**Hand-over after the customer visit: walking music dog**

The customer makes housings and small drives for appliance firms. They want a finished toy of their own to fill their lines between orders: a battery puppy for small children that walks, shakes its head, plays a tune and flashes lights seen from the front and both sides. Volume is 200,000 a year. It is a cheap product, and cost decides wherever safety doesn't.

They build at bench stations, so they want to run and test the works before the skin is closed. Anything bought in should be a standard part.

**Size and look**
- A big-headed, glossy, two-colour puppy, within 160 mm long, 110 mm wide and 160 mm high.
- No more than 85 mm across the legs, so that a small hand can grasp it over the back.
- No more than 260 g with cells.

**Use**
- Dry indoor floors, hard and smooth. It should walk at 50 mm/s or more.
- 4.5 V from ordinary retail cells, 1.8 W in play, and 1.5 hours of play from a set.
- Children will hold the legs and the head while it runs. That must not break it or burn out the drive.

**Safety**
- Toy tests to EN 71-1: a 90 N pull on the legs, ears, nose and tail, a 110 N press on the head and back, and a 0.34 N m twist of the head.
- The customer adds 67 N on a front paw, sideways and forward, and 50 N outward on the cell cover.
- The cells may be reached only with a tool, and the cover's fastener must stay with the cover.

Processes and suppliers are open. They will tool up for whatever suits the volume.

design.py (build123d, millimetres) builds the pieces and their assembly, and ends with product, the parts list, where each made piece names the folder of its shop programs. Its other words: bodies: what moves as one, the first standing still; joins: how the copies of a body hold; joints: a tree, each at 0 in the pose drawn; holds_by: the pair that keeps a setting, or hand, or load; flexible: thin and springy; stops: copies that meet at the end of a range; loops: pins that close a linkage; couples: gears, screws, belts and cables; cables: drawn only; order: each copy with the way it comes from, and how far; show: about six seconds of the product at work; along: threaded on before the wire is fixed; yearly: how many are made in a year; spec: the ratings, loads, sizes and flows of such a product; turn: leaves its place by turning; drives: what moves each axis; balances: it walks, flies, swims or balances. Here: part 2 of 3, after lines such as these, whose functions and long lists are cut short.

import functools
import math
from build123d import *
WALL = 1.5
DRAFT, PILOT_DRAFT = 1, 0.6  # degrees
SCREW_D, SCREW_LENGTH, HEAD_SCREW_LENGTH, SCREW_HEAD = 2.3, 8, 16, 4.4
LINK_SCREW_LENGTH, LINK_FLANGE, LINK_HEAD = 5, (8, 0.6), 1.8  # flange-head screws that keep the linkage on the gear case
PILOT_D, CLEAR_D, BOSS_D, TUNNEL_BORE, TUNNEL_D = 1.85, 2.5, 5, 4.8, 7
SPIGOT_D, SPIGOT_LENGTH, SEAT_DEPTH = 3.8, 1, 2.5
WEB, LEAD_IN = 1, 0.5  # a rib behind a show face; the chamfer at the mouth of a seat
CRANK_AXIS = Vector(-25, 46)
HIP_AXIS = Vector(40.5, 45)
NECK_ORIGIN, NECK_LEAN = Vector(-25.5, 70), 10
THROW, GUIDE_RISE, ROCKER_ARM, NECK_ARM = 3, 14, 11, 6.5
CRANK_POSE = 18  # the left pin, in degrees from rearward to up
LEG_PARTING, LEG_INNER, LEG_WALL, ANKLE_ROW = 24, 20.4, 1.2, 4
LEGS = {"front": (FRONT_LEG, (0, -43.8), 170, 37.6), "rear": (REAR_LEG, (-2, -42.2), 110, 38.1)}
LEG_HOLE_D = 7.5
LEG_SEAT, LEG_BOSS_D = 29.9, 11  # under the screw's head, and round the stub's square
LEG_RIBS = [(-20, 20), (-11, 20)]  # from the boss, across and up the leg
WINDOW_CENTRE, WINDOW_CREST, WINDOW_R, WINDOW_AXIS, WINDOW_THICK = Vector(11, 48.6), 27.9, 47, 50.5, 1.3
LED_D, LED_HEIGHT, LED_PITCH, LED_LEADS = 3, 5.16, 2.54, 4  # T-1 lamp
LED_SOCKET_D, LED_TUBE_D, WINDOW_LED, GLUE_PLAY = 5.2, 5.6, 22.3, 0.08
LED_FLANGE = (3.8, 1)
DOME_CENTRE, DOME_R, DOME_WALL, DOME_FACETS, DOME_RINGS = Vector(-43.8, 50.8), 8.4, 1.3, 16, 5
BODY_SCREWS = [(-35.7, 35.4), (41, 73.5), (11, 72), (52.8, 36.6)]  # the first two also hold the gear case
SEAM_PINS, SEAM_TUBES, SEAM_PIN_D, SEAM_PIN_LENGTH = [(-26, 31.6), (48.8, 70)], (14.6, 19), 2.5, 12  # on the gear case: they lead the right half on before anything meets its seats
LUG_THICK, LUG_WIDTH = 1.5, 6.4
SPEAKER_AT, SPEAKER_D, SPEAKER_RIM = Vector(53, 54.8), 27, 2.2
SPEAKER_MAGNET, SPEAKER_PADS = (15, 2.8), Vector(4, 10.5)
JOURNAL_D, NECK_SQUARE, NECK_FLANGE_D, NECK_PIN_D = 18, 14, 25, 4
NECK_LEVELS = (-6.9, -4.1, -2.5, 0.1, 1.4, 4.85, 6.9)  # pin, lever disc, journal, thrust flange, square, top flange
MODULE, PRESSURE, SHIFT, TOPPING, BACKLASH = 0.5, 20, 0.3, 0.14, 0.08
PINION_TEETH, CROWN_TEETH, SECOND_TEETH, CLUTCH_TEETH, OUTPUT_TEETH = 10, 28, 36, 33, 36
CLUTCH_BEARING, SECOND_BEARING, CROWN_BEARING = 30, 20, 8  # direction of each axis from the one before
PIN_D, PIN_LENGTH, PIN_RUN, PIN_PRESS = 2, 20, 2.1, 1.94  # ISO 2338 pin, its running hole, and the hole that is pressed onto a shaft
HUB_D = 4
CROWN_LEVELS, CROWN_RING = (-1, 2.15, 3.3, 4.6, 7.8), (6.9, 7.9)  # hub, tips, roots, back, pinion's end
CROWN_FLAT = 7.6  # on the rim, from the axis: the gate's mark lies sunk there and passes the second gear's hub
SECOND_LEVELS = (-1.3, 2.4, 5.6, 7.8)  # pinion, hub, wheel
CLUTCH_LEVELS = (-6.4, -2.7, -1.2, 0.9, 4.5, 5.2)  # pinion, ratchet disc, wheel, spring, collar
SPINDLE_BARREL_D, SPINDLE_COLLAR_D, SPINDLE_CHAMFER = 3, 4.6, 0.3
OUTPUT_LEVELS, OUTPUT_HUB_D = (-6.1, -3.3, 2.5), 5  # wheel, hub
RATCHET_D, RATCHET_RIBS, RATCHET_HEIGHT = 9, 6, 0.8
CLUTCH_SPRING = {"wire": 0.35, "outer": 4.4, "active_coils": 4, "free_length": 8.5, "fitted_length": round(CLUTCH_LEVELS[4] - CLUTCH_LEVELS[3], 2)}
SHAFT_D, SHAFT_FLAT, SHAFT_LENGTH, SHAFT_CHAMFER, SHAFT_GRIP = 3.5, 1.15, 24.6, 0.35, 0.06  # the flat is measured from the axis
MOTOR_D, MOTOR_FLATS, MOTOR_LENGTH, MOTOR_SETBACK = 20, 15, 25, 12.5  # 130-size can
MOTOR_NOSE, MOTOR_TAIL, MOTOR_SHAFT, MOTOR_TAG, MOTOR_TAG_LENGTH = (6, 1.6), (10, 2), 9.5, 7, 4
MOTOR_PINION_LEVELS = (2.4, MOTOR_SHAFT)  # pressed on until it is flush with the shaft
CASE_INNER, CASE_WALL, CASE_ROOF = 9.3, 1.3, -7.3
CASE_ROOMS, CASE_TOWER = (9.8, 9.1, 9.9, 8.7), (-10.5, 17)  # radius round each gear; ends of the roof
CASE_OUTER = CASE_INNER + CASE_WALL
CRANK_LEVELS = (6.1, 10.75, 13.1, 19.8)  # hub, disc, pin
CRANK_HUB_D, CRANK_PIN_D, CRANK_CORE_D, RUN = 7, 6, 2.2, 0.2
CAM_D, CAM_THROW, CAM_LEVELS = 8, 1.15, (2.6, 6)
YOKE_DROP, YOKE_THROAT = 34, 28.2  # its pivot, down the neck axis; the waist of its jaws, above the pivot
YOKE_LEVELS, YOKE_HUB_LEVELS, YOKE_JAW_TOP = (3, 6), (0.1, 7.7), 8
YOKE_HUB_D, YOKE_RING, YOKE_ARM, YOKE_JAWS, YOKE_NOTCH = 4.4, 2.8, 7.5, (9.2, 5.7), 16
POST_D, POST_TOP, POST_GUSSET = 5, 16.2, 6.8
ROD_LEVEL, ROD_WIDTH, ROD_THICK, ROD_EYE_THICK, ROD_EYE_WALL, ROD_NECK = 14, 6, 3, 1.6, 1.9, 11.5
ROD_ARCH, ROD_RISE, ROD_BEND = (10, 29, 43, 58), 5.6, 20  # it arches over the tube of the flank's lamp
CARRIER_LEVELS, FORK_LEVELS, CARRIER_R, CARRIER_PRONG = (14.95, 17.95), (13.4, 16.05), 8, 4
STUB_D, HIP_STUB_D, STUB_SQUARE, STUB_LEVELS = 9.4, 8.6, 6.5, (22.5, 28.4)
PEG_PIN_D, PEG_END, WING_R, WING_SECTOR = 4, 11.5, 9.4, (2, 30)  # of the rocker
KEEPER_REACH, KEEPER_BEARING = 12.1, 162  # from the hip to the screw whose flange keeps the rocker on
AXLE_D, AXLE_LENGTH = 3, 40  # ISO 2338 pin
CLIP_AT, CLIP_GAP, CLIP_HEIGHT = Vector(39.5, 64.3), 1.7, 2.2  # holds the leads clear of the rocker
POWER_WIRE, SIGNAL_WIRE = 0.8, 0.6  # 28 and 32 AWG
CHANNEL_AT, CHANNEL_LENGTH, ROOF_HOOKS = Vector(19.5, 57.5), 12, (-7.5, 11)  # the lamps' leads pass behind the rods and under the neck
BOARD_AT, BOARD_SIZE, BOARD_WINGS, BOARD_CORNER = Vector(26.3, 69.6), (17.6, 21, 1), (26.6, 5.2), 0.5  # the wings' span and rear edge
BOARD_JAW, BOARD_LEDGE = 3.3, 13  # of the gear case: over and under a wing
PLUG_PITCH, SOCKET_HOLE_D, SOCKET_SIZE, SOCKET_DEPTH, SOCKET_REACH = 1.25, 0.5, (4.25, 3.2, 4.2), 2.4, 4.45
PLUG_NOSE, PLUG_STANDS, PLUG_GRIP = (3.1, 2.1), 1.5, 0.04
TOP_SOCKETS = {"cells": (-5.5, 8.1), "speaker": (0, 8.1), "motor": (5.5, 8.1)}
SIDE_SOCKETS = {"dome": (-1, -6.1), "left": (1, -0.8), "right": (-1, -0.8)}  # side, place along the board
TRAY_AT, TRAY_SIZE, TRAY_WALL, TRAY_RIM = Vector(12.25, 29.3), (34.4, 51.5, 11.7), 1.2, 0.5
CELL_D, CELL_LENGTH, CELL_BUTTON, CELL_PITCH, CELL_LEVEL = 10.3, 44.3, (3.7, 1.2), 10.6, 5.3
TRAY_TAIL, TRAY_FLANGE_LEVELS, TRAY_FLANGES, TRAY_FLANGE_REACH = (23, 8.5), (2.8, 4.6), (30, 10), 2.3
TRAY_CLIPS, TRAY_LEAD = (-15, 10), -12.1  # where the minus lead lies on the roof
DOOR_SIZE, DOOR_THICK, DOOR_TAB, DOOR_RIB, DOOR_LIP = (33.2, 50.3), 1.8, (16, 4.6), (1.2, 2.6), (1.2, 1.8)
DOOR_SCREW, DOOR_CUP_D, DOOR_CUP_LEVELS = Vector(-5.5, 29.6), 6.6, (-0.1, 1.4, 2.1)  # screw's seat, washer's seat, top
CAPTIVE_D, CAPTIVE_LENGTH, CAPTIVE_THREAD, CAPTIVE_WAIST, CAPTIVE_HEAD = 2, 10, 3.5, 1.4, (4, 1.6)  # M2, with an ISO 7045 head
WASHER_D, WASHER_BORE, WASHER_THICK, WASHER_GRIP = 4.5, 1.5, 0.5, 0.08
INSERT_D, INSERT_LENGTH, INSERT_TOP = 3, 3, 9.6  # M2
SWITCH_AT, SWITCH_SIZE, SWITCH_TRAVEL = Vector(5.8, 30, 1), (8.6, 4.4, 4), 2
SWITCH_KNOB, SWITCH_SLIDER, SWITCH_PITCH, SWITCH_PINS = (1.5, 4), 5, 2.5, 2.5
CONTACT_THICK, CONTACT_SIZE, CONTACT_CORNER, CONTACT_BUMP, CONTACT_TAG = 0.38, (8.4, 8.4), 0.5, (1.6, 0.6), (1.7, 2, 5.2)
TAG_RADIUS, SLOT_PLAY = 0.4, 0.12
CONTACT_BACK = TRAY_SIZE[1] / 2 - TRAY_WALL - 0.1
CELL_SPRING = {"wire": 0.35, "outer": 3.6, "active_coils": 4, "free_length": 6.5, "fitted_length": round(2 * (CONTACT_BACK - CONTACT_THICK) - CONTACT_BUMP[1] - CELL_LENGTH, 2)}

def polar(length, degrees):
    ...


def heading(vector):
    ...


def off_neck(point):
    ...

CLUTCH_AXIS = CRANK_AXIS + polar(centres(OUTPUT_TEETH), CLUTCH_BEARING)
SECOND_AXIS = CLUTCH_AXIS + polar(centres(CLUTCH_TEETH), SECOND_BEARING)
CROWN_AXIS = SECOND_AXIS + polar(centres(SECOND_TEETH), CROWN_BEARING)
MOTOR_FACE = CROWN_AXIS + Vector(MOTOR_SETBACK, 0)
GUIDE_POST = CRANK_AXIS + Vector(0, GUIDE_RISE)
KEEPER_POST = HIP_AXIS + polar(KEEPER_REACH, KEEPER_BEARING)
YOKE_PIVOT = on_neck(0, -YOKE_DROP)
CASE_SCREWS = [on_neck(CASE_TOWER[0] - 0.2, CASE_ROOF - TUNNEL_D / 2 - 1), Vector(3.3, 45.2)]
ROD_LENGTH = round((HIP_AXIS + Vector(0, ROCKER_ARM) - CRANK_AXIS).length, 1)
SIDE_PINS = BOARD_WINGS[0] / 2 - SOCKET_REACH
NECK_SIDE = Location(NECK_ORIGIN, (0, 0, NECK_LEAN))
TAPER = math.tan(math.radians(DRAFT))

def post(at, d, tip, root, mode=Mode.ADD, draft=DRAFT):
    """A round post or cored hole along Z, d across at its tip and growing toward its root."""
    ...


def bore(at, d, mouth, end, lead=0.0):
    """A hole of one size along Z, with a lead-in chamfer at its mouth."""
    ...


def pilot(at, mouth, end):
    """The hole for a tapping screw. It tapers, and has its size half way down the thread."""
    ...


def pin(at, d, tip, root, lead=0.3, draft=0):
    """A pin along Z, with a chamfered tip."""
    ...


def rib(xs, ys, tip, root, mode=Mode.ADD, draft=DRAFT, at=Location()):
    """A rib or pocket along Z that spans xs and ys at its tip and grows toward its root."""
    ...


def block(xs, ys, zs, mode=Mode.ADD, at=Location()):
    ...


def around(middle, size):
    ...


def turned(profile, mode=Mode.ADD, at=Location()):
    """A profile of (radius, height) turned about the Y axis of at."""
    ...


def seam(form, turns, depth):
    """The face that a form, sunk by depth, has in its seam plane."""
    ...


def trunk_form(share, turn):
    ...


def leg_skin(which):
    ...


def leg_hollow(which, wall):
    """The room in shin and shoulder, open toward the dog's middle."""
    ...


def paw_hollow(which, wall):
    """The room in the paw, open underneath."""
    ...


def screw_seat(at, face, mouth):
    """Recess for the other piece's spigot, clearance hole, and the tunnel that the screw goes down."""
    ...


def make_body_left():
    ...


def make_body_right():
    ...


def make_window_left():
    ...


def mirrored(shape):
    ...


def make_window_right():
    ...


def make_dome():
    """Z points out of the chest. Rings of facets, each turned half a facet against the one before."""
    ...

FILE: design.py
def neck_flange(low, high):
    """A disc that thins toward both halves of its mould."""
    radius = NECK_FLANGE_D / 2 + 1
    thin = radius * math.tan(math.radians(PILOT_DRAFT))
    with BuildPart() as flange:
        with BuildSketch(Plane.YZ):
            Polygon((0, low), (radius, low + thin), (radius, high - thin), (0, high), (-radius, high - thin), (-radius, low + thin), align=None)
        extrude(amount=radius, both=True)
        post((0, 0), NECK_FLANGE_D, low - 1, high + 1, Mode.INTERSECT, draft=0)
    return flange.part


def make_neck_spindle():
    """Z is the neck axis. The head's floor sits on the square between the two upper flanges; the pin under the disc swings it."""
    end, disc, journal, thrust, square, flange, top = NECK_LEVELS
    with BuildPart() as spindle:
        for levels in ((disc, journal), (thrust, square), (flange, top)):
            add(neck_flange(*levels))
        post((0, 0), JOURNAL_D, journal - 0.5, thrust + 0.5, draft=0)
        block(around(0, NECK_SQUARE), around(0, NECK_SQUARE), (square - 0.5, flange + 0.5), at=Rot(0, 0, 45))
        pin((NECK_ARM, 0), NECK_PIN_D, end, disc + 0.5)
        post((0, 0), NECK_SQUARE - 2.6, journal, top, Mode.SUBTRACT)
    return spindle.part


# ---------------------------------------------------------------- legs


def under_sole(which, lift=0.0):
    """All that lies under the rocker sole."""
    _, (y, z), radius, _ = LEGS[which]
    with BuildPart() as under:
        with BuildSketch(Plane.XY.offset(-10)):
            with Locations((y, z)):
                Rectangle(110, 60)
            with Locations((y, z + lift + radius)):
                Circle(radius, mode=Mode.SUBTRACT)
        extrude(amount=70)
    return under.part


def leg(which):
    """A left leg about the axis of its screw."""
    rows, _, _, mouth = LEGS[which]
    with BuildPart() as room:
        add(leg_hollow(which, LEG_WALL))
        post((0, 0), LEG_BOSS_D, STUB_LEVELS[0] + 0.1, 42, Mode.SUBTRACT, draft=PILOT_DRAFT)
        for turn, ends in zip((0, 90), LEG_RIBS):
            rib(ends, around(0, WEB), LEG_PARTING + 1, 42, Mode.SUBTRACT, draft=PILOT_DRAFT, at=Rot(0, 0, turn))
    with BuildPart() as part:
        add(leg_skin(which))
        add(under_sole(which), mode=Mode.SUBTRACT)
        add(paw_hollow(which, WALL), mode=Mode.SUBTRACT)
        block((-30, 30), (rows[ANKLE_ROW][0] + 0.4, 30), (0, LEG_INNER), Mode.SUBTRACT)
        add(room.part, mode=Mode.SUBTRACT)
        post((0, 0), LEG_HOLE_D, LEG_SEAT, 42, Mode.SUBTRACT, draft=1.5)
        post((0, 0), LEG_HOLE_D, mouth - 1.3, mouth + 1, Mode.SUBTRACT, draft=30)
        with BuildPart(mode=Mode.SUBTRACT):
            rib(around(0, STUB_SQUARE + 0.06), around(0, STUB_SQUARE + 0.06), STUB_LEVELS[1], STUB_LEVELS[0])
            post((0, 0), HIP_STUB_D - 0.3, STUB_LEVELS[1], STUB_LEVELS[0], Mode.INTERSECT)
        bore((0, 0), CLEAR_D, LEG_SEAT, STUB_LEVELS[1])
    return part.part


@functools.cache
def make_front_leg_left():
    return leg("front")


def make_front_leg_right():
    return mirrored(make_front_leg_left())


@functools.cache
def make_rear_leg_left():
    return leg("rear")


def make_rear_leg_right():
    return mirrored(make_rear_leg_left())


# ---------------------------------------------------------------- gears


def involute(degrees):
    return math.tan(math.radians(degrees)) - math.radians(degrees)


def half_tooth(teeth, shift, radius):
    """Half the angle, in radians, that a tooth takes up at a radius."""
    base = MODULE * teeth / 2 * math.cos(math.radians(PRESSURE))
    at_pitch = (math.pi / 2 + 2 * shift * math.tan(math.radians(PRESSURE)) - BACKLASH / 2 / MODULE) / teeth
    return at_pitch + involute(PRESSURE) - involute(math.degrees(math.acos(min(base / radius, 1))))


def toothed(teeth, levels):
    """A spur gear with a tooth on +X. Pinions are shifted out and topped, and wheels shifted in by as much."""
    shift = SHIFT if teeth == PINION_TEETH else -SHIFT
    pitch = MODULE * teeth / 2
    root, tip = pitch + MODULE * (shift - 1.25), pitch + MODULE * (shift + 1 - TOPPING * (shift > 0))
    foot = max(pitch * math.cos(math.radians(PRESSURE)), root + 0.1)

    def flank_points(tooth, way):
        return [polar(r, 360 * tooth / teeth + way * math.degrees(half_tooth(teeth, shift, r))) for r in (root, foot, (foot + tip) / 2, tip)]

    with BuildSketch(Plane.XY.offset(levels[0])) as wheel:
        with BuildLine():
            for k in range(teeth):
                rising, falling, following = flank_points(k, -1), flank_points(k, 1), flank_points(k + 1, -1)
                for points in (rising, falling):
                    Line(points[:2])
                    ThreePointArc(points[1:])
                RadiusArc(rising[3], falling[3], -tip)
                RadiusArc(falling[0], following[0], -root)
        make_face()
    extrude(wheel.sketch, amount=levels[1] - levels[0], dir=(0, 0, 1))


def crown_section(radius):
    """Across a crown tooth at a radius: the rack that the motor's pinion rolls on there."""
    rolling = radius * PINION_TEETH / CROWN_TEETH
    slope = math.tan(math.acos(MODULE * PINION_TEETH / 2 * math.cos(math.radians(PRESSURE)) / rolling))
    pitch = 2 * math.pi * radius / CROWN_TEETH
    rolled = pitch - 2 * rolling * half_tooth(PINION_TEETH, SHIFT, rolling) - BACKLASH
    tip, root = (min(rolled + 2 * (z - rolling) * slope, pitch - 0.3) / 2 for z in CROWN_LEVELS[1:3])
    return Wire.make_polygon([(radius, -root, CROWN_LEVELS[2]), (radius, -tip, CROWN_LEVELS[1]), (radius, tip, CROWN_LEVELS[1]), (radius, root, CROWN_LEVELS[2])])


def make_motor_pinion():
    with BuildPart() as pinion:
        toothed(PINION_TEETH, MOTOR_PINION_LEVELS)
        bore((0, 0), PIN_PRESS, *MOTOR_PINION_LEVELS, lead=0.3)
    return pinion.part


def make_crown_gear():
    hub, _, roots, back, end = CROWN_LEVELS
    with BuildPart() as crown:
        post((0, 0), 2 * CROWN_RING[1] + 0.2, roots, back, draft=0)
        with PolarLocations(0, CROWN_TEETH):
            add(Solid.make_loft([crown_section(radius) for radius in CROWN_RING], ruled=True))
        block((CROWN_FLAT, CROWN_FLAT + 1), around(0, 2 * CROWN_RING[1]), (hub, back), Mode.SUBTRACT)
        post((0, 0), HUB_D, hub, roots)
        toothed(PINION_TEETH, (back, end))
        bore((0, 0), PIN_RUN, hub, end, lead=0.3)
    return crown.part


def make_second_gear():
    with BuildPart() as gear:
        toothed(SECOND_TEETH, SECOND_LEVELS[2:])
        post((0, 0), MODULE * (PINION_TEETH + 2.5), *SECOND_LEVELS[1:3])
        toothed(PINION_TEETH, SECOND_LEVELS[:2])
        bore((0, 0), PIN_RUN, SECOND_LEVELS[0], SECOND_LEVELS[3], lead=0.3)
    return gear.part


def ratchet(play, mode):
    """Radial ribs with flanks at 45 degrees, or the grooves that they sit in."""
    foot, crest = RATCHET_HEIGHT + 0.15 + play, 0.15 + play
    with BuildPart() as tooth:
        with BuildSketch(Plane((HUB_D / 2 + 0.3 - 4 * play, 0, CLUTCH_LEVELS[2]), x_dir=(0, 1, 0), z_dir=(1, 0, 0))):
            Polygon((-foot, 0), (foot, 0), (crest - play, RATCHET_HEIGHT + play), (play - crest, RATCHET_HEIGHT + play), align=None)
        extrude(amount=(RATCHET_D - HUB_D) / 2 - 0.5 + 8 * play)
    with PolarLocations(0, RATCHET_RIBS):
        add(tooth.part, mode=mode)


def make_clutch_pinion():
    """Pressed onto the spindle's knurl until it meets the barrel, which sets the spring's length."""
    with BuildPart() as pinion:
        toothed(PINION_TEETH, CLUTCH_LEVELS[:2])
        post((0, 0), RATCHET_D, *CLUTCH_LEVELS[1:3], draft=0)
        ratchet(0, Mode.ADD)
        bore((0, 0), PIN_PRESS, CLUTCH_LEVELS[2], CLUTCH_LEVELS[0], lead=0.3)
    return pinion.part


def make_clutch_wheel():
    with BuildPart() as wheel:
        toothed(CLUTCH_TEETH, CLUTCH_LEVELS[2:4])
        ratchet(0.03, Mode.SUBTRACT)
        bore((0, 0), SPINDLE_BARREL_D + PIN_RUN - PIN_D, CLUTCH_LEVELS[3], CLUTCH_LEVELS[2], lead=0.3)
    return wheel.part


def spindle_profile():
    """Half the clutch spindle, as (radius, level): a pin with a barrel for wheel and spring, and a collar. It is knurled under the pinion."""
    shank, end, barrel, collar = PIN_D / 2, PIN_LENGTH / 2, SPINDLE_BARREL_D / 2, SPINDLE_COLLAR_D / 2
    _, _, stop, _, face, back = CLUTCH_LEVELS
    return [
        (0, -end), (shank - SPINDLE_CHAMFER, -end), (shank, SPINDLE_CHAMFER - end), (shank, stop), (barrel, stop), (barrel, face),
        (collar, face), (collar, back), (shank, back), (shank, end - SPINDLE_CHAMFER), (shank - SPINDLE_CHAMFER, end), (0, end),
    ]


def make_clutch_spindle():
    with BuildPart() as spindle:
        with BuildSketch(Plane.XZ):
            Polygon(*spindle_profile(), align=None)
        revolve(axis=Axis.Z)
    return spindle.part


def sleeve(outer, inner, levels):
    with BuildPart() as part:
        post((0, 0), outer, *levels, draft=0)
        bore((0, 0), inner, *levels)
    return part.part


def coil(sizes):
    return sleeve(sizes["outer"], sizes["outer"] - 2 * sizes["wire"], (0, sizes["fitted_length"]))


def make_clutch_spring():
    return coil(CLUTCH_SPRING)


def shaft_section(play, level):
    """The crankshaft's D, larger by play. Its flat faces +Y, across the throw, so that the two cranks fit only half a turn apart."""
    with BuildSketch(Plane.XY.offset(level)) as section:
        Circle((SHAFT_D + play) / 2)
        with Locations((0, SHAFT_FLAT + play / 2)):
            Rectangle(2 * SHAFT_D, SHAFT_D, align=(Align.CENTER, Align.MIN), mode=Mode.SUBTRACT)
    return section.sketch


def shaft_socket(play, mouth, end):
    """A hole for the crankshaft, with a lead-in that follows the D and so turns the piece into line."""
    way = math.copysign(1, end - mouth)
    extrude(shaft_section(play, mouth), amount=abs(end - mouth), dir=(0, 0, way), mode=Mode.SUBTRACT)
    loft([shaft_section(play + 2 * SHAFT_CHAMFER, mouth), shaft_section(play, mouth + way * SHAFT_CHAMFER)], ruled=True, mode=Mode.SUBTRACT)


def make_output_wheel():
    """The flat carries the torque. The wheel is pressed on until it meets the right crank's hub."""
    with BuildPart() as wheel:
        toothed(OUTPUT_TEETH, OUTPUT_LEVELS[:2])
        post((0, 0), OUTPUT_HUB_D, OUTPUT_LEVELS[2], OUTPUT_LEVELS[1])
        shaft_socket(-SHAFT_GRIP, *OUTPUT_LEVELS[::2])
    return wheel.part


def shaft_profile():
    """Half the round of the crankshaft, as (radius, level)."""
    radius, end = SHAFT_D / 2, SHAFT_LENGTH / 2
    return [(0, -end), (radius - SHAFT_CHAMFER, -end), (radius, SHAFT_CHAMFER - end), (radius, end - SHAFT_CHAMFER), (radius - SHAFT_CHAMFER, end), (0, end)]


def make_crankshaft():
    with BuildPart() as shaft:
        with BuildSketch(Plane.XZ):
            Polygon(*shaft_profile(), align=None)
        revolve(axis=Axis.Z)
        extrude(shaft_section(0, 0), amount=SHAFT_LENGTH / 2, both=True, mode=Mode.INTERSECT)
    return shaft.part


def make_neck_cam():
    """An eccentric that slides onto the crankshaft's flat, between the output wheel and the left crank."""
    with BuildPart() as cam:
        pin((CAM_THROW, 0), CAM_D, CAM_LEVELS[1], CAM_LEVELS[0])
        shaft_socket(SHAFT_GRIP, *CAM_LEVELS)
    return cam.part


# ---------------------------------------------------------------- gear case

MOTOR_BAY = (MOTOR_FACE.X - 0.05, MOTOR_FACE.X + MOTOR_LENGTH + 0.05)


def case_form(wall):
    """The room of the gears, the yoke and the motor, or with a wall the outside of a case half."""
    top = CASE_INNER + wall
    with BuildPart() as form:
        for at, radius in zip((CRANK_AXIS, CLUTCH_AXIS, SECOND_AXIS, CROWN_AXIS, YOKE_PIVOT), (*CASE_ROOMS, YOKE_HUB_D / 2 + 0.8)):
            post(at, 2 * (radius + wall), top, 0)
        rib((CROWN_AXIS.X - 2, MOTOR_BAY[0] - CASE_WALL + wall), around(CROWN_AXIS.Y, 2 * (CASE_ROOMS[3] + wall + 0.1)), top, 0)
        rib((MOTOR_BAY[0] + 0.1 - wall, MOTOR_BAY[1] + wall - 0.1), around(CROWN_AXIS.Y, MOTOR_D + 0.1 + 2 * wall), top, 0)
        rib((CASE_TOWER[0] + CASE_WALL - wall, CASE_TOWER[1]), (-22, CASE_ROOF - CASE_WALL + wall), top, 0, at=NECK_SIDE)
    return form.part


def case_notches(side):
    """Half bearings for the motor's two ends, the way out for its tags, and on the left the way up for the yoke."""
    nose, tail = MOTOR_NOSE[0] / 2 + 0.03, MOTOR_TAIL[0] / 2 + 0.03
    with BuildPart() as notches:
        turned([(0, 3), (nose, 3), (nose, -2), (tail, -2), (tail, -MOTOR_LENGTH - 3), (0, -MOTOR_LENGTH - 3)], at=Location(MOTOR_FACE, (0, 0, 90)))
        block((MOTOR_BAY[1] - 1, MOTOR_BAY[1] + 3), around(MOTOR_FACE.Y, 2 * MOTOR_TAG + 2), (0, 1.4))
        if side > 0:
            rib(around(0, YOKE_NOTCH), (CASE_ROOF - CASE_WALL - 0.5, CASE_ROOF + 1), YOKE_JAW_TOP + 0.5, 0, at=NECK_SIDE)
    return notches.part


def case_pins(side):
    """Each steel pin's axis, and the level where this half's bearing for it begins."""
    if side > 0:
        return [(CLUTCH_AXIS, SECOND_LEVELS[3] + 0.1), (SECOND_AXIS, SECOND_LEVELS[3] + 0.1), (CROWN_AXIS, CROWN_LEVELS[4] + 0.1), (YOKE_PIVOT, YOKE_HUB_LEVELS[1] + 0.1)]
    return [(CLUTCH_AXIS, 0.1 - CLUTCH_LEVELS[0]), (SECOND_AXIS, 0.1 - SECOND_LEVELS[0]), (CROWN_AXIS, 0.1 - CROWN_LEVELS[0]), (YOKE_PIVOT, 0)]


def case_room(side):
    """The room in a case half, less the bosses and ribs that stand in it."""
    with BuildPart() as room:
        add(case_form(0))
        for at in CASE_SCREWS:
            post(at, BOSS_D if side > 0 else TUNNEL_D, 0, CASE_OUTER, Mode.SUBTRACT)
        for at, mouth in case_pins(side):
            post(at, HUB_D + 0.2, mouth or 0.2 - OUTPUT_LEVELS[0], CASE_OUTER, Mode.SUBTRACT)
        post(CRANK_AXIS, CRANK_HUB_D + 2.8, CRANK_LEVELS[0] + 0.2, CASE_OUTER, Mode.SUBTRACT)
        for along in (4, MOTOR_LENGTH - 7):
            rib(around(MOTOR_FACE.X + along, 1), around(MOTOR_FACE.Y, MOTOR_D + 1), MOTOR_FLATS / 2 + 0.03, CASE_OUTER, Mode.SUBTRACT)
        post(HIP_AXIS, AXLE_D + 2.6, MOTOR_FLATS / 2 + 0.1, CASE_OUTER, Mode.SUBTRACT)
        if side < 0:
            # a shelf beside the output wheel, with a groove that bears the yoke's pin
            with BuildPart(mode=Mode.SUBTRACT):
                post(YOKE_PIVOT, YOKE_HUB_D + 3, 0, CASE_OUTER, draft=0)
                post(CRANK_AXIS, 2 * CASE_ROOMS[0], CASE_INNER, 0, Mode.SUBTRACT)
            rib((0, 2), around(0, PIN_RUN), 0.2 - OUTPUT_LEVELS[0], 0, at=Location(YOKE_PIVOT, (0, 0, heading(CRANK_AXIS - YOKE_PIVOT))))
    return room.part


def case_fittings():
    """What stands on a case half's side wall: the guide post on its gussets, the rocker's keeper, the lamp's tube, and the ways for the leads."""
    shoulder, guide = FORK_LEVELS[0] - 0.1, off_neck(GUIDE_POST)
    with BuildPart() as fittings:
        for at in (GUIDE_POST, KEEPER_POST):
            pin(at, POST_D, POST_TOP, CASE_OUTER, draft=PILOT_DRAFT)
        for y in around(guide.Y, POST_D - CASE_WALL - 0.2):
            with BuildSketch(Plane(NECK_SIDE * Pos(guide.X, y, CASE_OUTER) * Plane.XZ.location)):
                Trapezoid(2 * POST_GUSSET, shoulder - CASE_OUTER, 40, align=(Align.CENTER, Align.MIN))
            extrude(amount=CASE_WALL / 2, both=True)
        post(WINDOW_CENTRE, LED_TUBE_D, WINDOW_LED, CASE_OUTER, draft=PILOT_DRAFT)
        post(WINDOW_CENTRE, LED_D + 0.2, CASE_OUTER, WINDOW_LED, Mode.SUBTRACT, draft=PILOT_DRAFT)
        bore(WINDOW_CENTRE, LED_FLANGE[0] + GLUE_PLAY, WINDOW_LED, WINDOW_LED - LED_FLANGE[1], lead=0.3)
        rib((WINDOW_CENTRE.X + 1, WINDOW_CENTRE.X + LED_TUBE_D), around(WINDOW_CENTRE.Y, 1.4), CASE_OUTER, WINDOW_LED, Mode.SUBTRACT, draft=PILOT_DRAFT)
        for across in around(0, CLIP_GAP + WEB):
            rib(around(CHANNEL_AT.X + across, WEB), around(CHANNEL_AT.Y, CHANNEL_LENGTH), ROD_LEVEL - ROD_THICK / 2 - 0.25, CASE_OUTER)
            rib(around(CLIP_AT.X, 3), around(CLIP_AT.Y + across, WEB), CASE_OUTER + CLIP_HEIGHT, CASE_OUTER)
    return fittings.part


def case_half(side):
    """The left half has the screw bosses, the lugs and the pins that guide the body shut; the right half has the hooks for the dome's leads."""
    crest, wing = MOTOR_FACE.Y + MOTOR_D / 2 + CASE_WALL, BOARD_AT.X + BOARD_WINGS[1]
    ledge, slot = (wing - BOARD_LEDGE, wing + 1.6), (BOARD_AT.Y - 0.1, BOARD_AT.Y + BOARD_SIZE[2] + 0.1)
    with BuildPart() as half:
        add(case_form(CASE_WALL))
        for at in CASE_SCREWS:
            post(at, (BOSS_D if side > 0 else TUNNEL_D) + 0.3, CASE_OUTER, 0)
        for at, d in ((HIP_AXIS, AXLE_D + 2.8), (WINDOW_CENTRE, LED_TUBE_D + 0.4), (KEEPER_POST, POST_D + 0.3)):
            post(at, d, CASE_OUTER, 0)
        for at, _ in case_pins(side):
            post(at, HUB_D + 0.4, PIN_LENGTH / 2 + 1.2, CASE_OUTER)
        add(case_fittings())
        # the ledge and jaw that a wing of the board slides into from the front, on a pad whose draft runs the other way
        rib((ledge[0] + 0.2, ledge[1] - 0.2), (crest - 0.6, crest + 0.25), 0, CASE_INNER)
        with BuildSketch(Plane.XY.offset(CASE_INNER)):
            jaw = wing - BOARD_JAW
            Polygon((ledge[0], crest - 0.6), (ledge[1], crest - 0.6), (ledge[1], slot[1] + 1.5), (jaw, slot[1] + 1.5), (jaw, slot[1] + LEAD_IN), (jaw + LEAD_IN, slot[1]), (wing + 0.1, slot[1]), (wing + 0.1, slot[0]), (ledge[0], slot[0]), align=None)
        extrude(amount=CASE_WALL)
        if side > 0:
            roots = (CRANK_AXIS, Vector(BODY_SCREWS[1][0], crest - 2))
            with BuildSketch():
                for places, width in ((BODY_SCREWS, LUG_WIDTH), (SEAM_PINS, SEAM_PIN_D + 1.6)):
                    for at, root in zip(places, roots):
                        SlotCenterPoint((Vector(at) + root) / 2, at, width)
                add(seam(trunk_form, (0, math.pi), WALL + RUN), mode=Mode.INTERSECT)
            extrude(amount=LUG_THICK)
            for screw, guide in zip(BODY_SCREWS, SEAM_PINS):
                bore(screw, SPIGOT_D + 0.1, LUG_THICK, 0, lead=0.3)
                pin(guide, SEAM_PIN_D, -SEAM_PIN_LENGTH, 0, LEAD_IN, PILOT_DRAFT)
        else:
            for along in ROOF_HOOKS:
                rib(around(along, 3), (CASE_ROOF - 0.5, CASE_ROOF + 2.3), 6, 0, at=NECK_SIDE)
                rib(around(along, 4), (CASE_ROOF + 0.25, CASE_ROOF + 1.2), 2.5, 6, Mode.SUBTRACT, at=NECK_SIDE)
        add(case_room(side), mode=Mode.SUBTRACT)
        add(case_notches(side), mode=Mode.SUBTRACT)
        post(CRANK_AXIS, CRANK_HUB_D + 0.15, CASE_OUTER, 0, Mode.SUBTRACT, draft=PILOT_DRAFT)
        post(CRANK_AXIS, CRANK_HUB_D, CASE_OUTER - 0.4, CASE_OUTER, Mode.SUBTRACT, draft=45)
        bore(HIP_AXIS, AXLE_D + 0.1, CASE_OUTER, 0, lead=0.3)
        post(HIP_AXIS, AXLE_D + 0.2, CASE_OUTER - 3, 0, Mode.SUBTRACT)
        rib(around(HIP_AXIS.X, AXLE_D), (HIP_AXIS.Y, HIP_AXIS.Y + AXLE_D), CASE_OUTER - 3, 0, Mode.SUBTRACT)
        for at, mouth in case_pins(side):
            bore(at, PIN_RUN, mouth, PIN_LENGTH / 2 + 0.1, lead=0.3)
            if mouth < PIN_LENGTH / 2 - 3:
                post(at, PIN_RUN + 0.05, PIN_LENGTH / 2 - 3, mouth, Mode.SUBTRACT)
        for at in (GUIDE_POST, KEEPER_POST):
            pilot(at, POST_TOP, CASE_INNER + 0.7)
        for at in CASE_SCREWS:
            if side > 0:
                pin(at, SPIGOT_D, -SPIGOT_LENGTH, 0)
                pilot(at, -SPIGOT_LENGTH, CASE_INNER)
            else:
                screw_seat(at, 0, CASE_OUTER)
        if side < 0:
            mirror(about=Plane.XY, mode=Mode.REPLACE)
    return half.part


def make_case_left():
    return case_half(1)


def make_case_right():
    return case_half(-1)


# ---------------------------------------------------------------- linkage


def make_crank():
    """Pressed on until the shaft meets the floor of its socket. The hub is the shaft's journal, and the flat carries the torque."""
    hub, disc, shoulder, end = CRANK_LEVELS
    with BuildPart() as crank:
        pin((0, 0), CRANK_HUB_D, hub, disc)
        post((0, 0), 2 * THROW + CRANK_PIN_D + 1, shoulder, disc, draft=0)
        pin((THROW, 0), CRANK_PIN_D, end, shoulder)
        post((THROW, 0), CRANK_CORE_D, shoulder + 0.5, end, Mode.SUBTRACT)
        shaft_socket(-SHAFT_GRIP, hub, SHAFT_LENGTH / 2)
    return crank.part


def stub(d, mouth, bore_d):
    """The round stub and the square that a leg is screwed to, over a bearing hole."""
    shoulder, end = STUB_LEVELS
    post((0, 0), d, shoulder, CARRIER_LEVELS[1], draft=PILOT_DRAFT)
    with BuildPart() as square:
        rib(around(0, STUB_SQUARE), around(0, STUB_SQUARE), end - LEAD_IN, shoulder)
        rib(around(0, STUB_SQUARE - 2 * LEAD_IN), around(0, STUB_SQUARE - 2 * LEAD_IN), end, end - LEAD_IN, draft=45)
        post((0, 0), HIP_STUB_D - 0.5, end, shoulder, Mode.INTERSECT)
    add(square.part)
    bore((0, 0), bore_d, mouth, CRANK_LEVELS[3] + 0.4, lead=0.3)
    bore((0, 0), PILOT_D, end, CARRIER_LEVELS[1], lead=0.3)


def make_carrier():
    """Turns on the crank pin. Its fork is cranked inward, and rides at the top of the guide post under a screw's flange."""
    reach, slot, throat = GUIDE_RISE + THROW + 0.4, POST_D + RUN, GUIDE_RISE - THROW - 0.4
    tip, eye = slot / 2 + CARRIER_PRONG, CRANK_PIN_D / 2 + ROD_EYE_WALL + 0.7
    with BuildSketch() as plate:
        with BuildLine():
            Polyline((CARRIER_R, 0), (tip, reach), (-tip, reach), (-CARRIER_R, 0))
            RadiusArc((-CARRIER_R, 0), (CARRIER_R, 0), -CARRIER_R)
        make_face()
        fillet(plate.vertices().group_by(Axis.Y)[-1], 3.2)
    with BuildSketch() as fork:
        add(plate.sketch)
        Polygon((0, eye), (CARRIER_R, eye + 1.8), (CARRIER_R, reach), (-CARRIER_R, reach), (-CARRIER_R, eye + 1.8), align=None, mode=Mode.INTERSECT)
    with BuildPart() as carrier:
        extrude(Pos(0, 0, FORK_LEVELS[0]) * fork.sketch, amount=FORK_LEVELS[1] - FORK_LEVELS[0], dir=(0, 0, 1))
        extrude(Pos(0, 0, CARRIER_LEVELS[0]) * plate.sketch, amount=CARRIER_LEVELS[1] - CARRIER_LEVELS[0], dir=(0, 0, 1))
        for width, floor in ((slot, FORK_LEVELS[0]), (LINK_FLANGE[0] + 0.5, FORK_LEVELS[1])):
            with BuildSketch(Plane.XY.offset(floor)):
                SlotCenterPoint((0, reach), (0, throat), width)
            extrude(amount=CARRIER_LEVELS[1] - floor, mode=Mode.SUBTRACT)
        stub(STUB_D, CARRIER_LEVELS[0], CRANK_PIN_D + RUN)
    return carrier.part


def make_rod():
    """The same on both faces, so that it serves either side. Its eyes are thinned to pass under carrier and rocker."""
    start, up, down, end = ROD_ARCH
    eyes = [((0, 0), CRANK_PIN_D), ((ROD_LENGTH, 0), PEG_PIN_D)]
    with BuildSketch() as bar:
        with BuildLine() as spine:
            FilletPolyline((0, 0), (start, 0), (up, ROD_RISE), (down, ROD_RISE), (end, 0), (ROD_LENGTH, 0), radius=ROD_BEND)
        SlotArc(spine.wires()[0], ROD_WIDTH)
        for at, d in eyes:
            with Locations(at):
                Circle(d / 2 + ROD_EYE_WALL)
    with BuildPart() as rod:
        extrude(bar.sketch, amount=ROD_THICK / 2, both=True)
        with BuildSketch(Plane.XZ):
            with Locations((ROD_LENGTH / 2, 0)):
                Trapezoid(ROD_LENGTH - 2 * ROD_NECK + 4, ROD_THICK / 2, 20, align=(Align.CENTER, Align.MIN))
                Rectangle(ROD_LENGTH + 2 * ROD_NECK, ROD_EYE_THICK / 2, align=(Align.CENTER, Align.MIN))
            mirror(about=Plane.XZ)
        extrude(amount=ROD_RISE + ROD_WIDTH, both=True, mode=Mode.INTERSECT)
        for at, d in eyes:
            for face in around(0, ROD_EYE_THICK):
                bore(at, d + RUN, face, 0, lead=0.3)
    return rod.part

def make_rocker():
    """Turns on the rear axle, with its peg pointing inward through the rod. Its wings bear inside the shell, and the front one runs under the keeper's flange."""
    low, high = CARRIER_LEVELS
    with BuildSketch() as wing:
        with BuildLine():
            tip = CenterArc((0, 0), WING_R, WING_SECTOR[0], WING_SECTOR[1] - WING_SECTOR[0])
            Polyline(tip @ 1, (0, HIP_STUB_D / 2 + 2), (0, -HIP_STUB_D / 2), tip @ 0)
        make_face()
        mirror(about=Plane.YZ)
    with BuildPart() as rocker:
        extrude(Pos(0, 0, low) * wing.sketch, amount=high - low, dir=(0, 0, 1))
        with BuildPart(mode=Mode.SUBTRACT):
            post((0, 0), 2 * WING_R + 1, FORK_LEVELS[1], high, draft=0)
            post((0, 0), 2 * KEEPER_REACH - LINK_FLANGE[0] - 0.7, high, FORK_LEVELS[1], Mode.SUBTRACT)
        with BuildSketch(Plane.XY.offset(low)):
            SlotCenterPoint((0, ROCKER_ARM / 2), (0, ROCKER_ARM), PEG_PIN_D + 3)
            Circle(HIP_STUB_D / 2 + 0.2)
        extrude(amount=high - low)
        pin((0, ROCKER_ARM), PEG_PIN_D, PEG_END, low)
        post((0, 0), AXLE_D + 2.8, CRANK_LEVELS[1], low)
        stub(HIP_STUB_D, CRANK_LEVELS[1], AXLE_D + RUN)
    return rocker.part


def make_yoke():
    """A lever about its pivot, with Y up the neck axis at mid stroke. Its ring rides on the cam; its jaws are waisted so that they can tilt on the neck pin."""
    cam = off_neck(CRANK_AXIS) + Vector(0, YOKE_DROP)
    (low, high), (span, depth), stroke = YOKE_LEVELS, YOKE_JAWS, 2 * CAM_THROW + 0.3
    waist, top = NECK_PIN_D / 2 + 0.06, YOKE_THROAT + 1
    with BuildSketch() as jaws:
        with Locations((0, top)):
            RectangleRounded(span, depth, 1, align=(Align.CENTER, Align.MAX))
    with BuildPart() as yoke:
        with BuildSketch(Plane.XY.offset(low)):
            add(jaws.sketch)
            for end, width in ((Vector(0, 0), YOKE_HUB_D - 0.2), (Vector(0, top - depth + 1), YOKE_ARM)):
                SlotCenterPoint((cam + end) / 2, end, width)
            with Locations(cam):
                SlotCenterToCenter(stroke, CAM_D + RUN + 2 * YOKE_RING, rotation=heading(cam))
                SlotCenterToCenter(stroke, CAM_D + RUN, rotation=heading(cam), mode=Mode.SUBTRACT)
        extrude(amount=high - low)
        extrude(Pos(0, 0, high) * jaws.sketch, amount=YOKE_JAW_TOP - high, dir=(0, 0, 1))
        with BuildSketch(Plane.XY.offset(low)):
            flank = [(waist + 0.35, YOKE_THROAT - 1.8), (waist, YOKE_THROAT), (waist + 0.3, top)]
            Polygon(*flank, *[(-x, y) for x, y in flank[::-1]], align=None)
        extrude(amount=YOKE_JAW_TOP - low, mode=Mode.SUBTRACT)
        for end in YOKE_HUB_LEVELS:
            post((0, 0), YOKE_HUB_D, end, high)
        bore((0, 0), PIN_RUN, *YOKE_HUB_LEVELS, lead=0.3)
    return yoke.part


# ---------------------------------------------------------------- cell tray

HALF_TURNS = [Rot(0, 0, 0), Rot(0, 0, 180)]


def door_outline(play):
    """The door with the tongue that carries its screw, larger by play."""
    with BuildSketch() as shape:
        RectangleRounded(DOOR_SIZE[0] + 2 * play, DOOR_SIZE[1] + 2 * play, 1 + play)
        with Locations((DOOR_SCREW.X, DOOR_SIZE[1] / 2)):
            SlotCenterToCenter(2 * DOOR_SCREW.Y - DOOR_SIZE[1], DOOR_CUP_D + 0.8 + 2 * play, rotation=90)
            Rectangle(DOOR_CUP_D + 3.4 + 2 * play, 2 * DOOR_SCREW.Y - DOOR_SIZE[1] + 2 * play)
    return shape.sketch


def make_tray():
    """Open underneath, where a rim takes the door. Each end wall has slots for a bridge and a terminal; the switch and the door's insert sit behind."""
    (width, length, height), (low, high) = TRAY_SIZE, TRAY_FLANGE_LEVELS
    end, roof, slant = length / 2 + TRAY_TAIL[1], height - TRAY_WALL, 2 * TAPER * (height - low)
    cup = DOOR_CUP_LEVELS[2]
    with BuildPart() as bay:
        rib(around(0, width - 2 * TRAY_WALL - 0.2), around(0, 2 * CONTACT_BACK), roof, 0)
        for x in around(0, CELL_PITCH):
            rib(around(x, 1), around(0, CELL_LENGTH - 6), roof - 2.6, roof, Mode.SUBTRACT)
        for turn in HALF_TURNS:
            for x, across in ((-width / 2, 6.2), (CELL_PITCH / 2, 3.6), (width / 2, 6.2)):
                rib(around(x, across), (CONTACT_BACK - 1.3, length / 2), CELL_LEVEL - CONTACT_SIZE[1] / 2, roof, Mode.SUBTRACT, at=turn)
        extrude(door_outline(RUN / 2), amount=DOOR_THICK, dir=(0, 0, -1))
        # the gap in the rim for the door's tab, and the ramp that leads the tab out of the bay
        block(around(0, DOOR_TAB[0] + 0.6), (-length / 2 - 2 * TRAY_RIM, -CONTACT_BACK), (-DOOR_THICK, 0))
        rib(around(0, DOOR_TAB[0] - 0.6), (-CONTACT_BACK - 0.1, 0), LEAD_IN, 0, draft=45)
    with BuildPart() as tray:
        rib(around(0, width + 2 * TRAY_RIM), around(0, length + 2 * TRAY_RIM), -DOOR_THICK, low)
        rib(around(0, width - slant), around(0, length - slant), height, low)
        rib(around(0, TRAY_TAIL[0]), (length / 2 - 0.5, end), -DOOR_THICK, low)
        block(around(0, TRAY_TAIL[0]), (length / 2 - 0.5, end), (low, high))
        for y, across in zip((-length / 2, end), TRAY_FLANGES):
            block(around(0, across), around(y, 2 * TRAY_FLANGE_REACH), (low, high))
        block((0.3, TRAY_WALL - TRAY_TAIL[0] / 2), (length / 2, end - TRAY_WALL), (cup + TRAY_WALL, high), Mode.SUBTRACT)
        post(DOOR_SCREW, 2 * INSERT_D, INSERT_TOP, cup + TRAY_WALL)
        for y in TRAY_CLIPS:
            for x in around(TRAY_LEAD, POWER_WIRE + WEB):
                rib(around(x, WEB), around(y, 3), height + 1.2, height)
        add(bay.part, mode=Mode.SUBTRACT)
        for turn in HALF_TURNS:
            slot, top = (CONTACT_BACK - CONTACT_THICK - SLOT_PLAY, CONTACT_BACK), CELL_LEVEL + CONTACT_SIZE[1] / 2
            for x, across in ((CELL_PITCH, CONTACT_SIZE[0]), (-CELL_PITCH / 2, CELL_PITCH + CONTACT_SIZE[0])):
                block(around(x, across + 2 * SLOT_PLAY), slot, (top - 2.8, top), Mode.SUBTRACT, turn)
                rib(around(x, across + 2 * SLOT_PLAY), slot, top - 2.8, 0, Mode.SUBTRACT, at=turn)
            for x in around(0, 2 * (CELL_PITCH + CONTACT_TAG[0])):
                block(around(x, CONTACT_TAG[1] + 0.6), (CONTACT_BACK - 1, CONTACT_BACK), (top - 0.5, height), Mode.SUBTRACT, turn)
        # the insert goes in from above onto a shoulder, so that the screw pulls it home
        post(DOOR_SCREW, DOOR_CUP_D + 0.2, cup, 0, Mode.SUBTRACT, draft=5)
        post(DOOR_SCREW, CAPTIVE_D + 0.2, INSERT_TOP - INSERT_LENGTH, cup, Mode.SUBTRACT, draft=3)
        bore(DOOR_SCREW, INSERT_D, INSERT_TOP, INSERT_TOP - INSERT_LENGTH, lead=0.3)
        rib(around(SWITCH_AT.X, SWITCH_SIZE[0] + 0.12), around(SWITCH_AT.Y, SWITCH_SIZE[1] + 0.12), SWITCH_AT.Z, high, Mode.SUBTRACT)
        block(around(SWITCH_AT.X, SWITCH_KNOB[0] + SWITCH_TRAVEL + 0.8), around(SWITCH_AT.Y, SWITCH_KNOB[0] + 0.6), (0, SWITCH_AT.Z), Mode.SUBTRACT)
        rib(around(SWITCH_AT.X, SWITCH_SIZE[0]), around(SWITCH_AT.Y, SWITCH_SIZE[1] + 1), 0, -DOOR_THICK, Mode.SUBTRACT, draft=10)
    return tray.part


def make_door():
    """Ribs between the cells and lips beside them stiffen it, and its tab hooks over a ledge in the belly. The screw's head lies sunk in the cup, under the washer that keeps it."""
    (seat, washer, top), (tab_width, tab_length) = DOOR_CUP_LEVELS, DOOR_TAB
    root, tip = -DOOR_SIZE[1] / 2, -DOOR_SIZE[1] / 2 - tab_length
    with BuildPart() as door:
        extrude(door_outline(0), amount=DOOR_THICK, dir=(0, 0, -1))
        with BuildSketch(Plane.YZ):
            Polygon((root, 0), (tip + 2.5, 0), (tip, -0.7), (tip, LEAD_IN - DOOR_THICK), (tip + 1, -DOOR_THICK), (root, -DOOR_THICK), align=None)
        extrude(amount=tab_width / 2, both=True)
        for apart, (thick, height) in ((CELL_PITCH, DOOR_RIB), (TRAY_SIZE[0] - 2 * TRAY_WALL - DOOR_LIP[0] - 0.2, DOOR_LIP)):
            for x in around(0, apart):
                with BuildSketch(Plane.YZ.offset(x)):
                    Trapezoid(CELL_LENGTH, height, 35, align=(Align.CENTER, Align.MIN))
                extrude(amount=thick / 2, both=True)
        pin(DOOR_SCREW, DOOR_CUP_D, top, 0)
        bore(DOOR_SCREW, CAPTIVE_HEAD[0] + 0.4, -DOOR_THICK, seat)
        bore(DOOR_SCREW, CAPTIVE_D + 0.2, seat, top)
        bore(DOOR_SCREW, WASHER_D - WASHER_GRIP, top, washer, lead=0.2)
    return door.part


BRIDGE, TERMINAL = (around(0, CELL_PITCH), -CELL_PITCH / 2 - CONTACT_TAG[0]), ([0], CONTACT_TAG[0])  # places of the bosses and of the tag


def contact_outline(places, tag_at):
    (near, far), (low, high) = around(0, max(places) - min(places) + CONTACT_SIZE[0]), around(0, CONTACT_SIZE[1])
    (tag_near, tag_far), tip = around(tag_at, CONTACT_TAG[1]), high + CONTACT_TAG[2]
    return [(near, low), (far, low), (far, high), (tag_far, high), (tag_far, tip), (tag_near, tip), (tag_near, high), (near, high)]


def contact(places, tag_at, folded=True):
    """A plate with a boss for each cell, on which its button bears or its spring is centred. Its tag is folded over the tray's roof."""
    top_d, rise = CONTACT_BUMP
    bend_start = TRAY_SIZE[2] - CELL_LEVEL - TAG_RADIUS
    bend_end = bend_start + math.pi / 2 * (TAG_RADIUS + CONTACT_THICK / 2)
    with BuildPart() as flat:
        with BuildSketch() as blank:
            Polygon(*contact_outline(places, tag_at), align=None)
            fillet(blank.vertices(), CONTACT_CORNER)
        extrude(amount=CONTACT_THICK)
        for x in places:
            post((x, 0), top_d, CONTACT_THICK + rise, CONTACT_THICK, draft=45)
            post((x, 0), top_d, rise, 0, Mode.SUBTRACT, draft=45)
    if not folded:
        return flat.part
    fold = Axis((0, bend_start, CONTACT_THICK + TAG_RADIUS), (1, 0, 0))
    with BuildPart() as tip:
        split(flat.part, bisect_by=Plane((0, bend_end, 0), z_dir=(0, 1, 0)))
    with BuildPart() as plate:
        split(flat.part, bisect_by=Plane((0, bend_start, 0), z_dir=(0, -1, 0)))
        revolve(plate.faces().sort_by(Axis.Y)[-1], fold, 90)
        add((Pos(0, bend_start - bend_end) * tip.part).rotate(fold, 90))
    return plate.part


def make_bridge():
    return contact(*BRIDGE)


def make_terminal():
    return contact(*TERMINAL)


def make_cell_spring():
    return coil(CELL_SPRING)


# Each socket on the board, between its two pins. One that is entered from the side faces its own -Y.
SOCKETS = {**{name: Pos(at) for name, at in TOP_SOCKETS.items()}, **{name: Pos(side * SIDE_PINS, y) * Rot(0, 0, 90 * side) for name, (side, y) in SIDE_SOCKETS.items()}}


def make_board():
    width, length, thick = BOARD_SIZE
    span, rear = BOARD_WINGS
    with BuildPart() as board:
        with BuildSketch() as shape:
            Rectangle(width, length)
            with Locations((0, rear)):
                Rectangle(span, rear + length / 2, align=(Align.CENTER, Align.MAX))
            fillet(shape.vertices(), BOARD_CORNER)
            with Locations(*[(socket * Pos(x, 0)).position for socket in SOCKETS.values() for x in around(0, PLUG_PITCH)]):
                Circle(SOCKET_HOLE_D / 2, mode=Mode.SUBTRACT)
        extrude(amount=thick)
    return board.part


# ---------------------------------------------------------------- bought parts


def cross_recess(top):
    for turn in (0, 90):
        rib(around(0, 1), around(0, 0.5), top - 1.2, top, Mode.SUBTRACT, at=Rot(0, 0, turn))
        block(around(0, 2.4), around(0, 0.5), (top - 0.7, top), Mode.SUBTRACT, Rot(0, 0, turn))


def tapping_screw(length, head=1.9, flange=None):
    with BuildPart() as screw:
        post((0, 0), 0.5, -length, 0.8 * SCREW_D - length, draft=26)
        post((0, 0), SCREW_D, 0.8 * SCREW_D - length, 0, draft=0)
        post((0, 0), SCREW_HEAD, head, 0, draft=0)
        chamfer(screw.edges().sort_by(Axis.Z)[-1], 0.75)
        if flange:
            post((0, 0), *flange, 0, draft=0)
        cross_recess(head)
    return screw.part


def make_screw():
    return tapping_screw(SCREW_LENGTH)


def make_head_screw():
    return tapping_screw(HEAD_SCREW_LENGTH)


def make_link_screw():
    return tapping_screw(LINK_SCREW_LENGTH, LINK_HEAD, LINK_FLANGE)


def make_door_screw():
    """Threaded at its tip only. Once undone it slides on its waist in the retaining washer."""
    with BuildPart() as screw:
        post((0, 0), CAPTIVE_HEAD[0], CAPTIVE_HEAD[1], 0, draft=0)
        chamfer(screw.edges().sort_by(Axis.Z)[-1], 0.7)
        post((0, 0), CAPTIVE_WAIST, CAPTIVE_THREAD - CAPTIVE_LENGTH, 0, draft=0)
        pin((0, 0), CAPTIVE_D, -CAPTIVE_LENGTH, CAPTIVE_THREAD - CAPTIVE_LENGTH)
        cross_recess(CAPTIVE_HEAD[1])
    return screw.part


def make_retaining_washer():
    return sleeve(WASHER_D, WASHER_BORE, (0, WASHER_THICK))


def make_door_insert():
    return sleeve(INSERT_D, CAPTIVE_D, (0, -INSERT_LENGTH))


def plug_nose(mode, grip=0.0):
    """What enters a socket, from its mouth down -Z. The rib on one side keys it."""
    block(around(0, PLUG_NOSE[0] + grip), around(0, PLUG_NOSE[1] + grip), (-SOCKET_DEPTH, 0), mode)
    block(around(0, 1), (0, SOCKET_SIZE[1] / 2), (-SOCKET_DEPTH, 0), mode)


# The mouths of the two kinds of socket, above the board's underside
TOP_MOUTH = Pos(0, 0.45, BOARD_SIZE[2] + SOCKET_SIZE[2])
SIDE_MOUTH = Pos(0, -SOCKET_REACH, BOARD_SIZE[2] + SOCKET_SIZE[1] / 2) * Rot(90, 0, 0)


def socket(mouth, length):
    with BuildPart() as housing:
        block(around(0, SOCKET_SIZE[0]), around(0, SOCKET_SIZE[1]), (-length, 0))
        plug_nose(Mode.SUBTRACT)
    with BuildPart() as part:
        add(mouth * housing.part)
        for x in around(0, PLUG_PITCH):
            post((x, 0), SOCKET_HOLE_D - 0.06, -0.6, BOARD_SIZE[2], draft=0)
    return part.part


def make_top_socket():
    return socket(TOP_MOUTH, SOCKET_SIZE[2])


def make_side_socket():
    return socket(SIDE_MOUTH, SOCKET_REACH + 1.05)


def make_plug():
    with BuildPart() as plug:
        block(around(0, SOCKET_SIZE[0]), around(0, SOCKET_SIZE[1]), (0, PLUG_STANDS))
        plug_nose(Mode.ADD, PLUG_GRIP)
    return plug.part


def dowel(d, length):
    with BuildPart() as part:
        post((0, 0), d, 0, length, draft=0)
        chamfer(part.edges().filter_by(GeomType.CIRCLE), d / 10)
    return part.part


def make_gear_pin():
    return dowel(PIN_D, PIN_LENGTH)


def make_axle():
    return dowel(AXLE_D, AXLE_LENGTH)


def make_cell():
    with BuildPart() as cell:
        post((0, 0), CELL_D, 0, CELL_LENGTH - CELL_BUTTON[1], draft=0)
        chamfer(cell.edges().filter_by(GeomType.CIRCLE), 0.4)
        post((0, 0), CELL_BUTTON[0], CELL_LENGTH, CELL_LENGTH - CELL_BUTTON[1], draft=0)
    return cell.part


def make_motor_can():
    with BuildPart() as can:
        with BuildSketch():
            Circle(MOTOR_D / 2)
            Rectangle(MOTOR_D + 1, MOTOR_FLATS, mode=Mode.INTERSECT)
        extrude(amount=-MOTOR_LENGTH)
        post((0, 0), MOTOR_NOSE[0], MOTOR_NOSE[1], 0, draft=0)
        post((0, 0), MOTOR_TAIL[0], -MOTOR_LENGTH - MOTOR_TAIL[1], -MOTOR_LENGTH, draft=0)
        for x in around(0, 2 * MOTOR_TAG):
            block(around(x, 0.3), around(0, 2), (-MOTOR_LENGTH, -MOTOR_LENGTH - MOTOR_TAG_LENGTH))
        bore((0, 0), PIN_D + 0.04, MOTOR_NOSE[1], -MOTOR_LENGTH - 1)
    return can.part


def make_motor_shaft():
    with BuildPart() as shaft:
        pin((0, 0), PIN_D, MOTOR_SHAFT, -MOTOR_LENGTH - 0.9, lead=0.2)
    return shaft.part


def make_capacitor():
    """A disc with its leads spread to the motor's tags."""
    with BuildPart() as capacitor:
        Cylinder(2.3, 1.8)
        fillet(capacitor.edges().filter_by(GeomType.CIRCLE), 0.7)
        Cylinder(0.25, 2 * MOTOR_TAG - 0.3, rotation=(0, 90, 0))
    return capacitor.part


def make_led():
    with BuildPart() as led:
        post((0, 0), LED_D, LED_HEIGHT - LED_D / 2, 1, draft=0)
        with Locations((0, 0, LED_HEIGHT - LED_D / 2)):
            Sphere(LED_D / 2)
        post((0, 0), *LED_FLANGE, 0, draft=0)
        for x in around(0, LED_PITCH):
            block(around(x, 0.46), around(0, 0.5), (0, -LED_LEADS))
    return led.part


def make_speaker():
    """The cone faces +Z; two solder pads lie on the back."""
    with BuildPart() as speaker:
        post((0, 0), SPEAKER_D, 0, SPEAKER_RIM, draft=0)
        post((0, 0), SPEAKER_MAGNET[0], -SPEAKER_MAGNET[1], 0, draft=10)
        post((0, 0), 9, SPEAKER_RIM - 1.2, SPEAKER_RIM, Mode.SUBTRACT, draft=81)
        for x in around(0, 2 * SPEAKER_PADS.X):
            block(around(x, 2), around(SPEAKER_PADS.Y, 2), (-0.4, 0))
    return speaker.part


def make_switch_body():
    length, width, height = SWITCH_SIZE
    with BuildPart() as body:
        block(around(0, length), around(0, width), (0, height))
        block(around(0, SWITCH_SLIDER + SWITCH_TRAVEL), around(0, 2.9), (0.4, 2.4), Mode.SUBTRACT)
        block(around(0, SWITCH_KNOB[0] + SWITCH_TRAVEL + 0.3), around(0, SWITCH_KNOB[0] + 0.2), (0, 0.4), Mode.SUBTRACT)
        for x in (-SWITCH_PITCH, 0, SWITCH_PITCH):
            block(around(x, 0.8), around(0, 0.4), (height, height + SWITCH_PINS))
    return body.part


def make_switch_knob():
    with BuildPart() as knob:
        block(around(0, SWITCH_SLIDER), around(0, 2.8), (0.45, 2.35))
        block(around(0, SWITCH_KNOB[0]), around(0, SWITCH_KNOB[0]), (-SWITCH_KNOB[1], 0.45))
    return knob.part


# ---------------------------------------------------------------- pose


def sideways(at, angle=0.0, level=0.0):
    """Places a piece that is drawn from the side."""
    return Plane.YZ.location * Pos(*tuple(at)[:2], level) * Rot(0, 0, angle)


def spot(at, level=0.0):
    return [level, *tuple(at)[:2]]


def rod_end(crank_pin):
    span = crank_pin - HIP_AXIS
    corner = math.acos((span.length**2 + ROCKER_ARM**2 - ROD_LENGTH**2) / (2 * span.length * ROCKER_ARM))
    return HIP_AXIS + polar(ROCKER_ARM, heading(span) - math.degrees(corner))


def meshed(angle, teeth, bearing):
    """The angle of a pinion whose teeth lie between those of a wheel."""
    return (bearing + 180 + 180 / PINION_TEETH - (angle - bearing) * teeth / PINION_TEETH) % (360 / PINION_TEETH)


LEFT_PIN, RIGHT_PIN = CRANK_AXIS + polar(THROW, CRANK_POSE), CRANK_AXIS - polar(THROW, CRANK_POSE)
LEFT_PEG, RIGHT_PEG = rod_end(LEFT_PIN), rod_end(RIGHT_PIN)
LEFT_SHOULDER, RIGHT_SHOULDER = (sideways(at, heading(GUIDE_POST - at) - 90) for at in (LEFT_PIN, RIGHT_PIN))
LEFT_HIP, RIGHT_HIP = (sideways(HIP_AXIS, heading(at - HIP_AXIS) - 90) for at in (LEFT_PEG, RIGHT_PEG))
CAM_CENTRE = CRANK_AXIS + polar(CAM_THROW, CRANK_POSE)
YOKE_POSE = heading(CAM_CENTRE - YOKE_PIVOT) - heading(CRANK_AXIS - YOKE_PIVOT)
YOKE_SWING = math.degrees(math.asin(CAM_THROW / (CRANK_AXIS - YOKE_PIVOT).length))
NECK_POSE, NECK_SWING = (math.degrees(math.asin(YOKE_THROAT * math.tan(math.radians(tilt)) / NECK_ARM)) for tilt in (-YOKE_POSE, YOKE_SWING))
NECK = Pos(spot(NECK_ORIGIN)) * Rot(NECK_LEAN, 0, 0) * Rot(0, 0, NECK_POSE)
FACE = NECK * Plane.XZ.location
CLUTCH_ANGLE = meshed(CRANK_POSE, OUTPUT_TEETH, CLUTCH_BEARING)
SECOND_ANGLE = meshed(CLUTCH_ANGLE, CLUTCH_TEETH, SECOND_BEARING)
CROWN_ANGLE = meshed(SECOND_ANGLE, SECOND_TEETH, CROWN_BEARING)
MOTOR = Plane(spot(MOTOR_FACE), x_dir=(0, 0, 1), z_dir=(0, -1, 0)).location
ROTOR = MOTOR * Rot(0, 0, (CROWN_ANGLE * CROWN_TEETH + 180) / PINION_TEETH - 90)
DOME = Plane(spot(DOME_CENTRE), x_dir=(0, 0, 1), z_dir=(0, -1, 0)).location
TRAY = Pos(spot(TRAY_AT))
REAR_END, FRONT_END = (TRAY * turn * Pos(0, CONTACT_BACK, CELL_LEVEL) * Plane.XZ.location for turn in HALF_TURNS)
CELL_FOOT = CONTACT_THICK + CELL_SPRING["fitted_length"]
SPRING_SEATS = [FRONT_END * Pos(-CELL_PITCH, 0), REAR_END, FRONT_END * Pos(CELL_PITCH, 0)]
BOARD = Pos(spot(BOARD_AT))
PLUGS = {name: BOARD * at * (TOP_MOUTH if name in TOP_SOCKETS else SIDE_MOUTH) for name, at in SOCKETS.items()}
ABOUT_Y = Rot(0, 180, 0)

if __name__ == "__main__":
    screw, head_screw, led, gear_pin, cell, cell_spring = make_screw(), make_head_screw(), make_led(), make_gear_pin(), make_cell(), make_cell_spring()
    crank, carrier, rod, rocker, bridge, terminal = make_crank(), make_carrier(), make_rod(), make_rocker(), make_bridge(), make_terminal()
    link_screw, top_socket, side_socket, plug = make_link_screw(), make_top_socket(), make_side_socket(), make_plug()
    assembly = Compound(children=[
        sideways((0, 0)) * make_body_left(),  # Body left-1
        sideways((0, 0)) * make_body_right(),  # Body right-1
        sideways((0, 0)) * make_window_left(),  # Window left-1
        sideways((0, 0)) * make_window_right(),  # Window right-1
        DOME * make_dome(),  # Chest dome-1
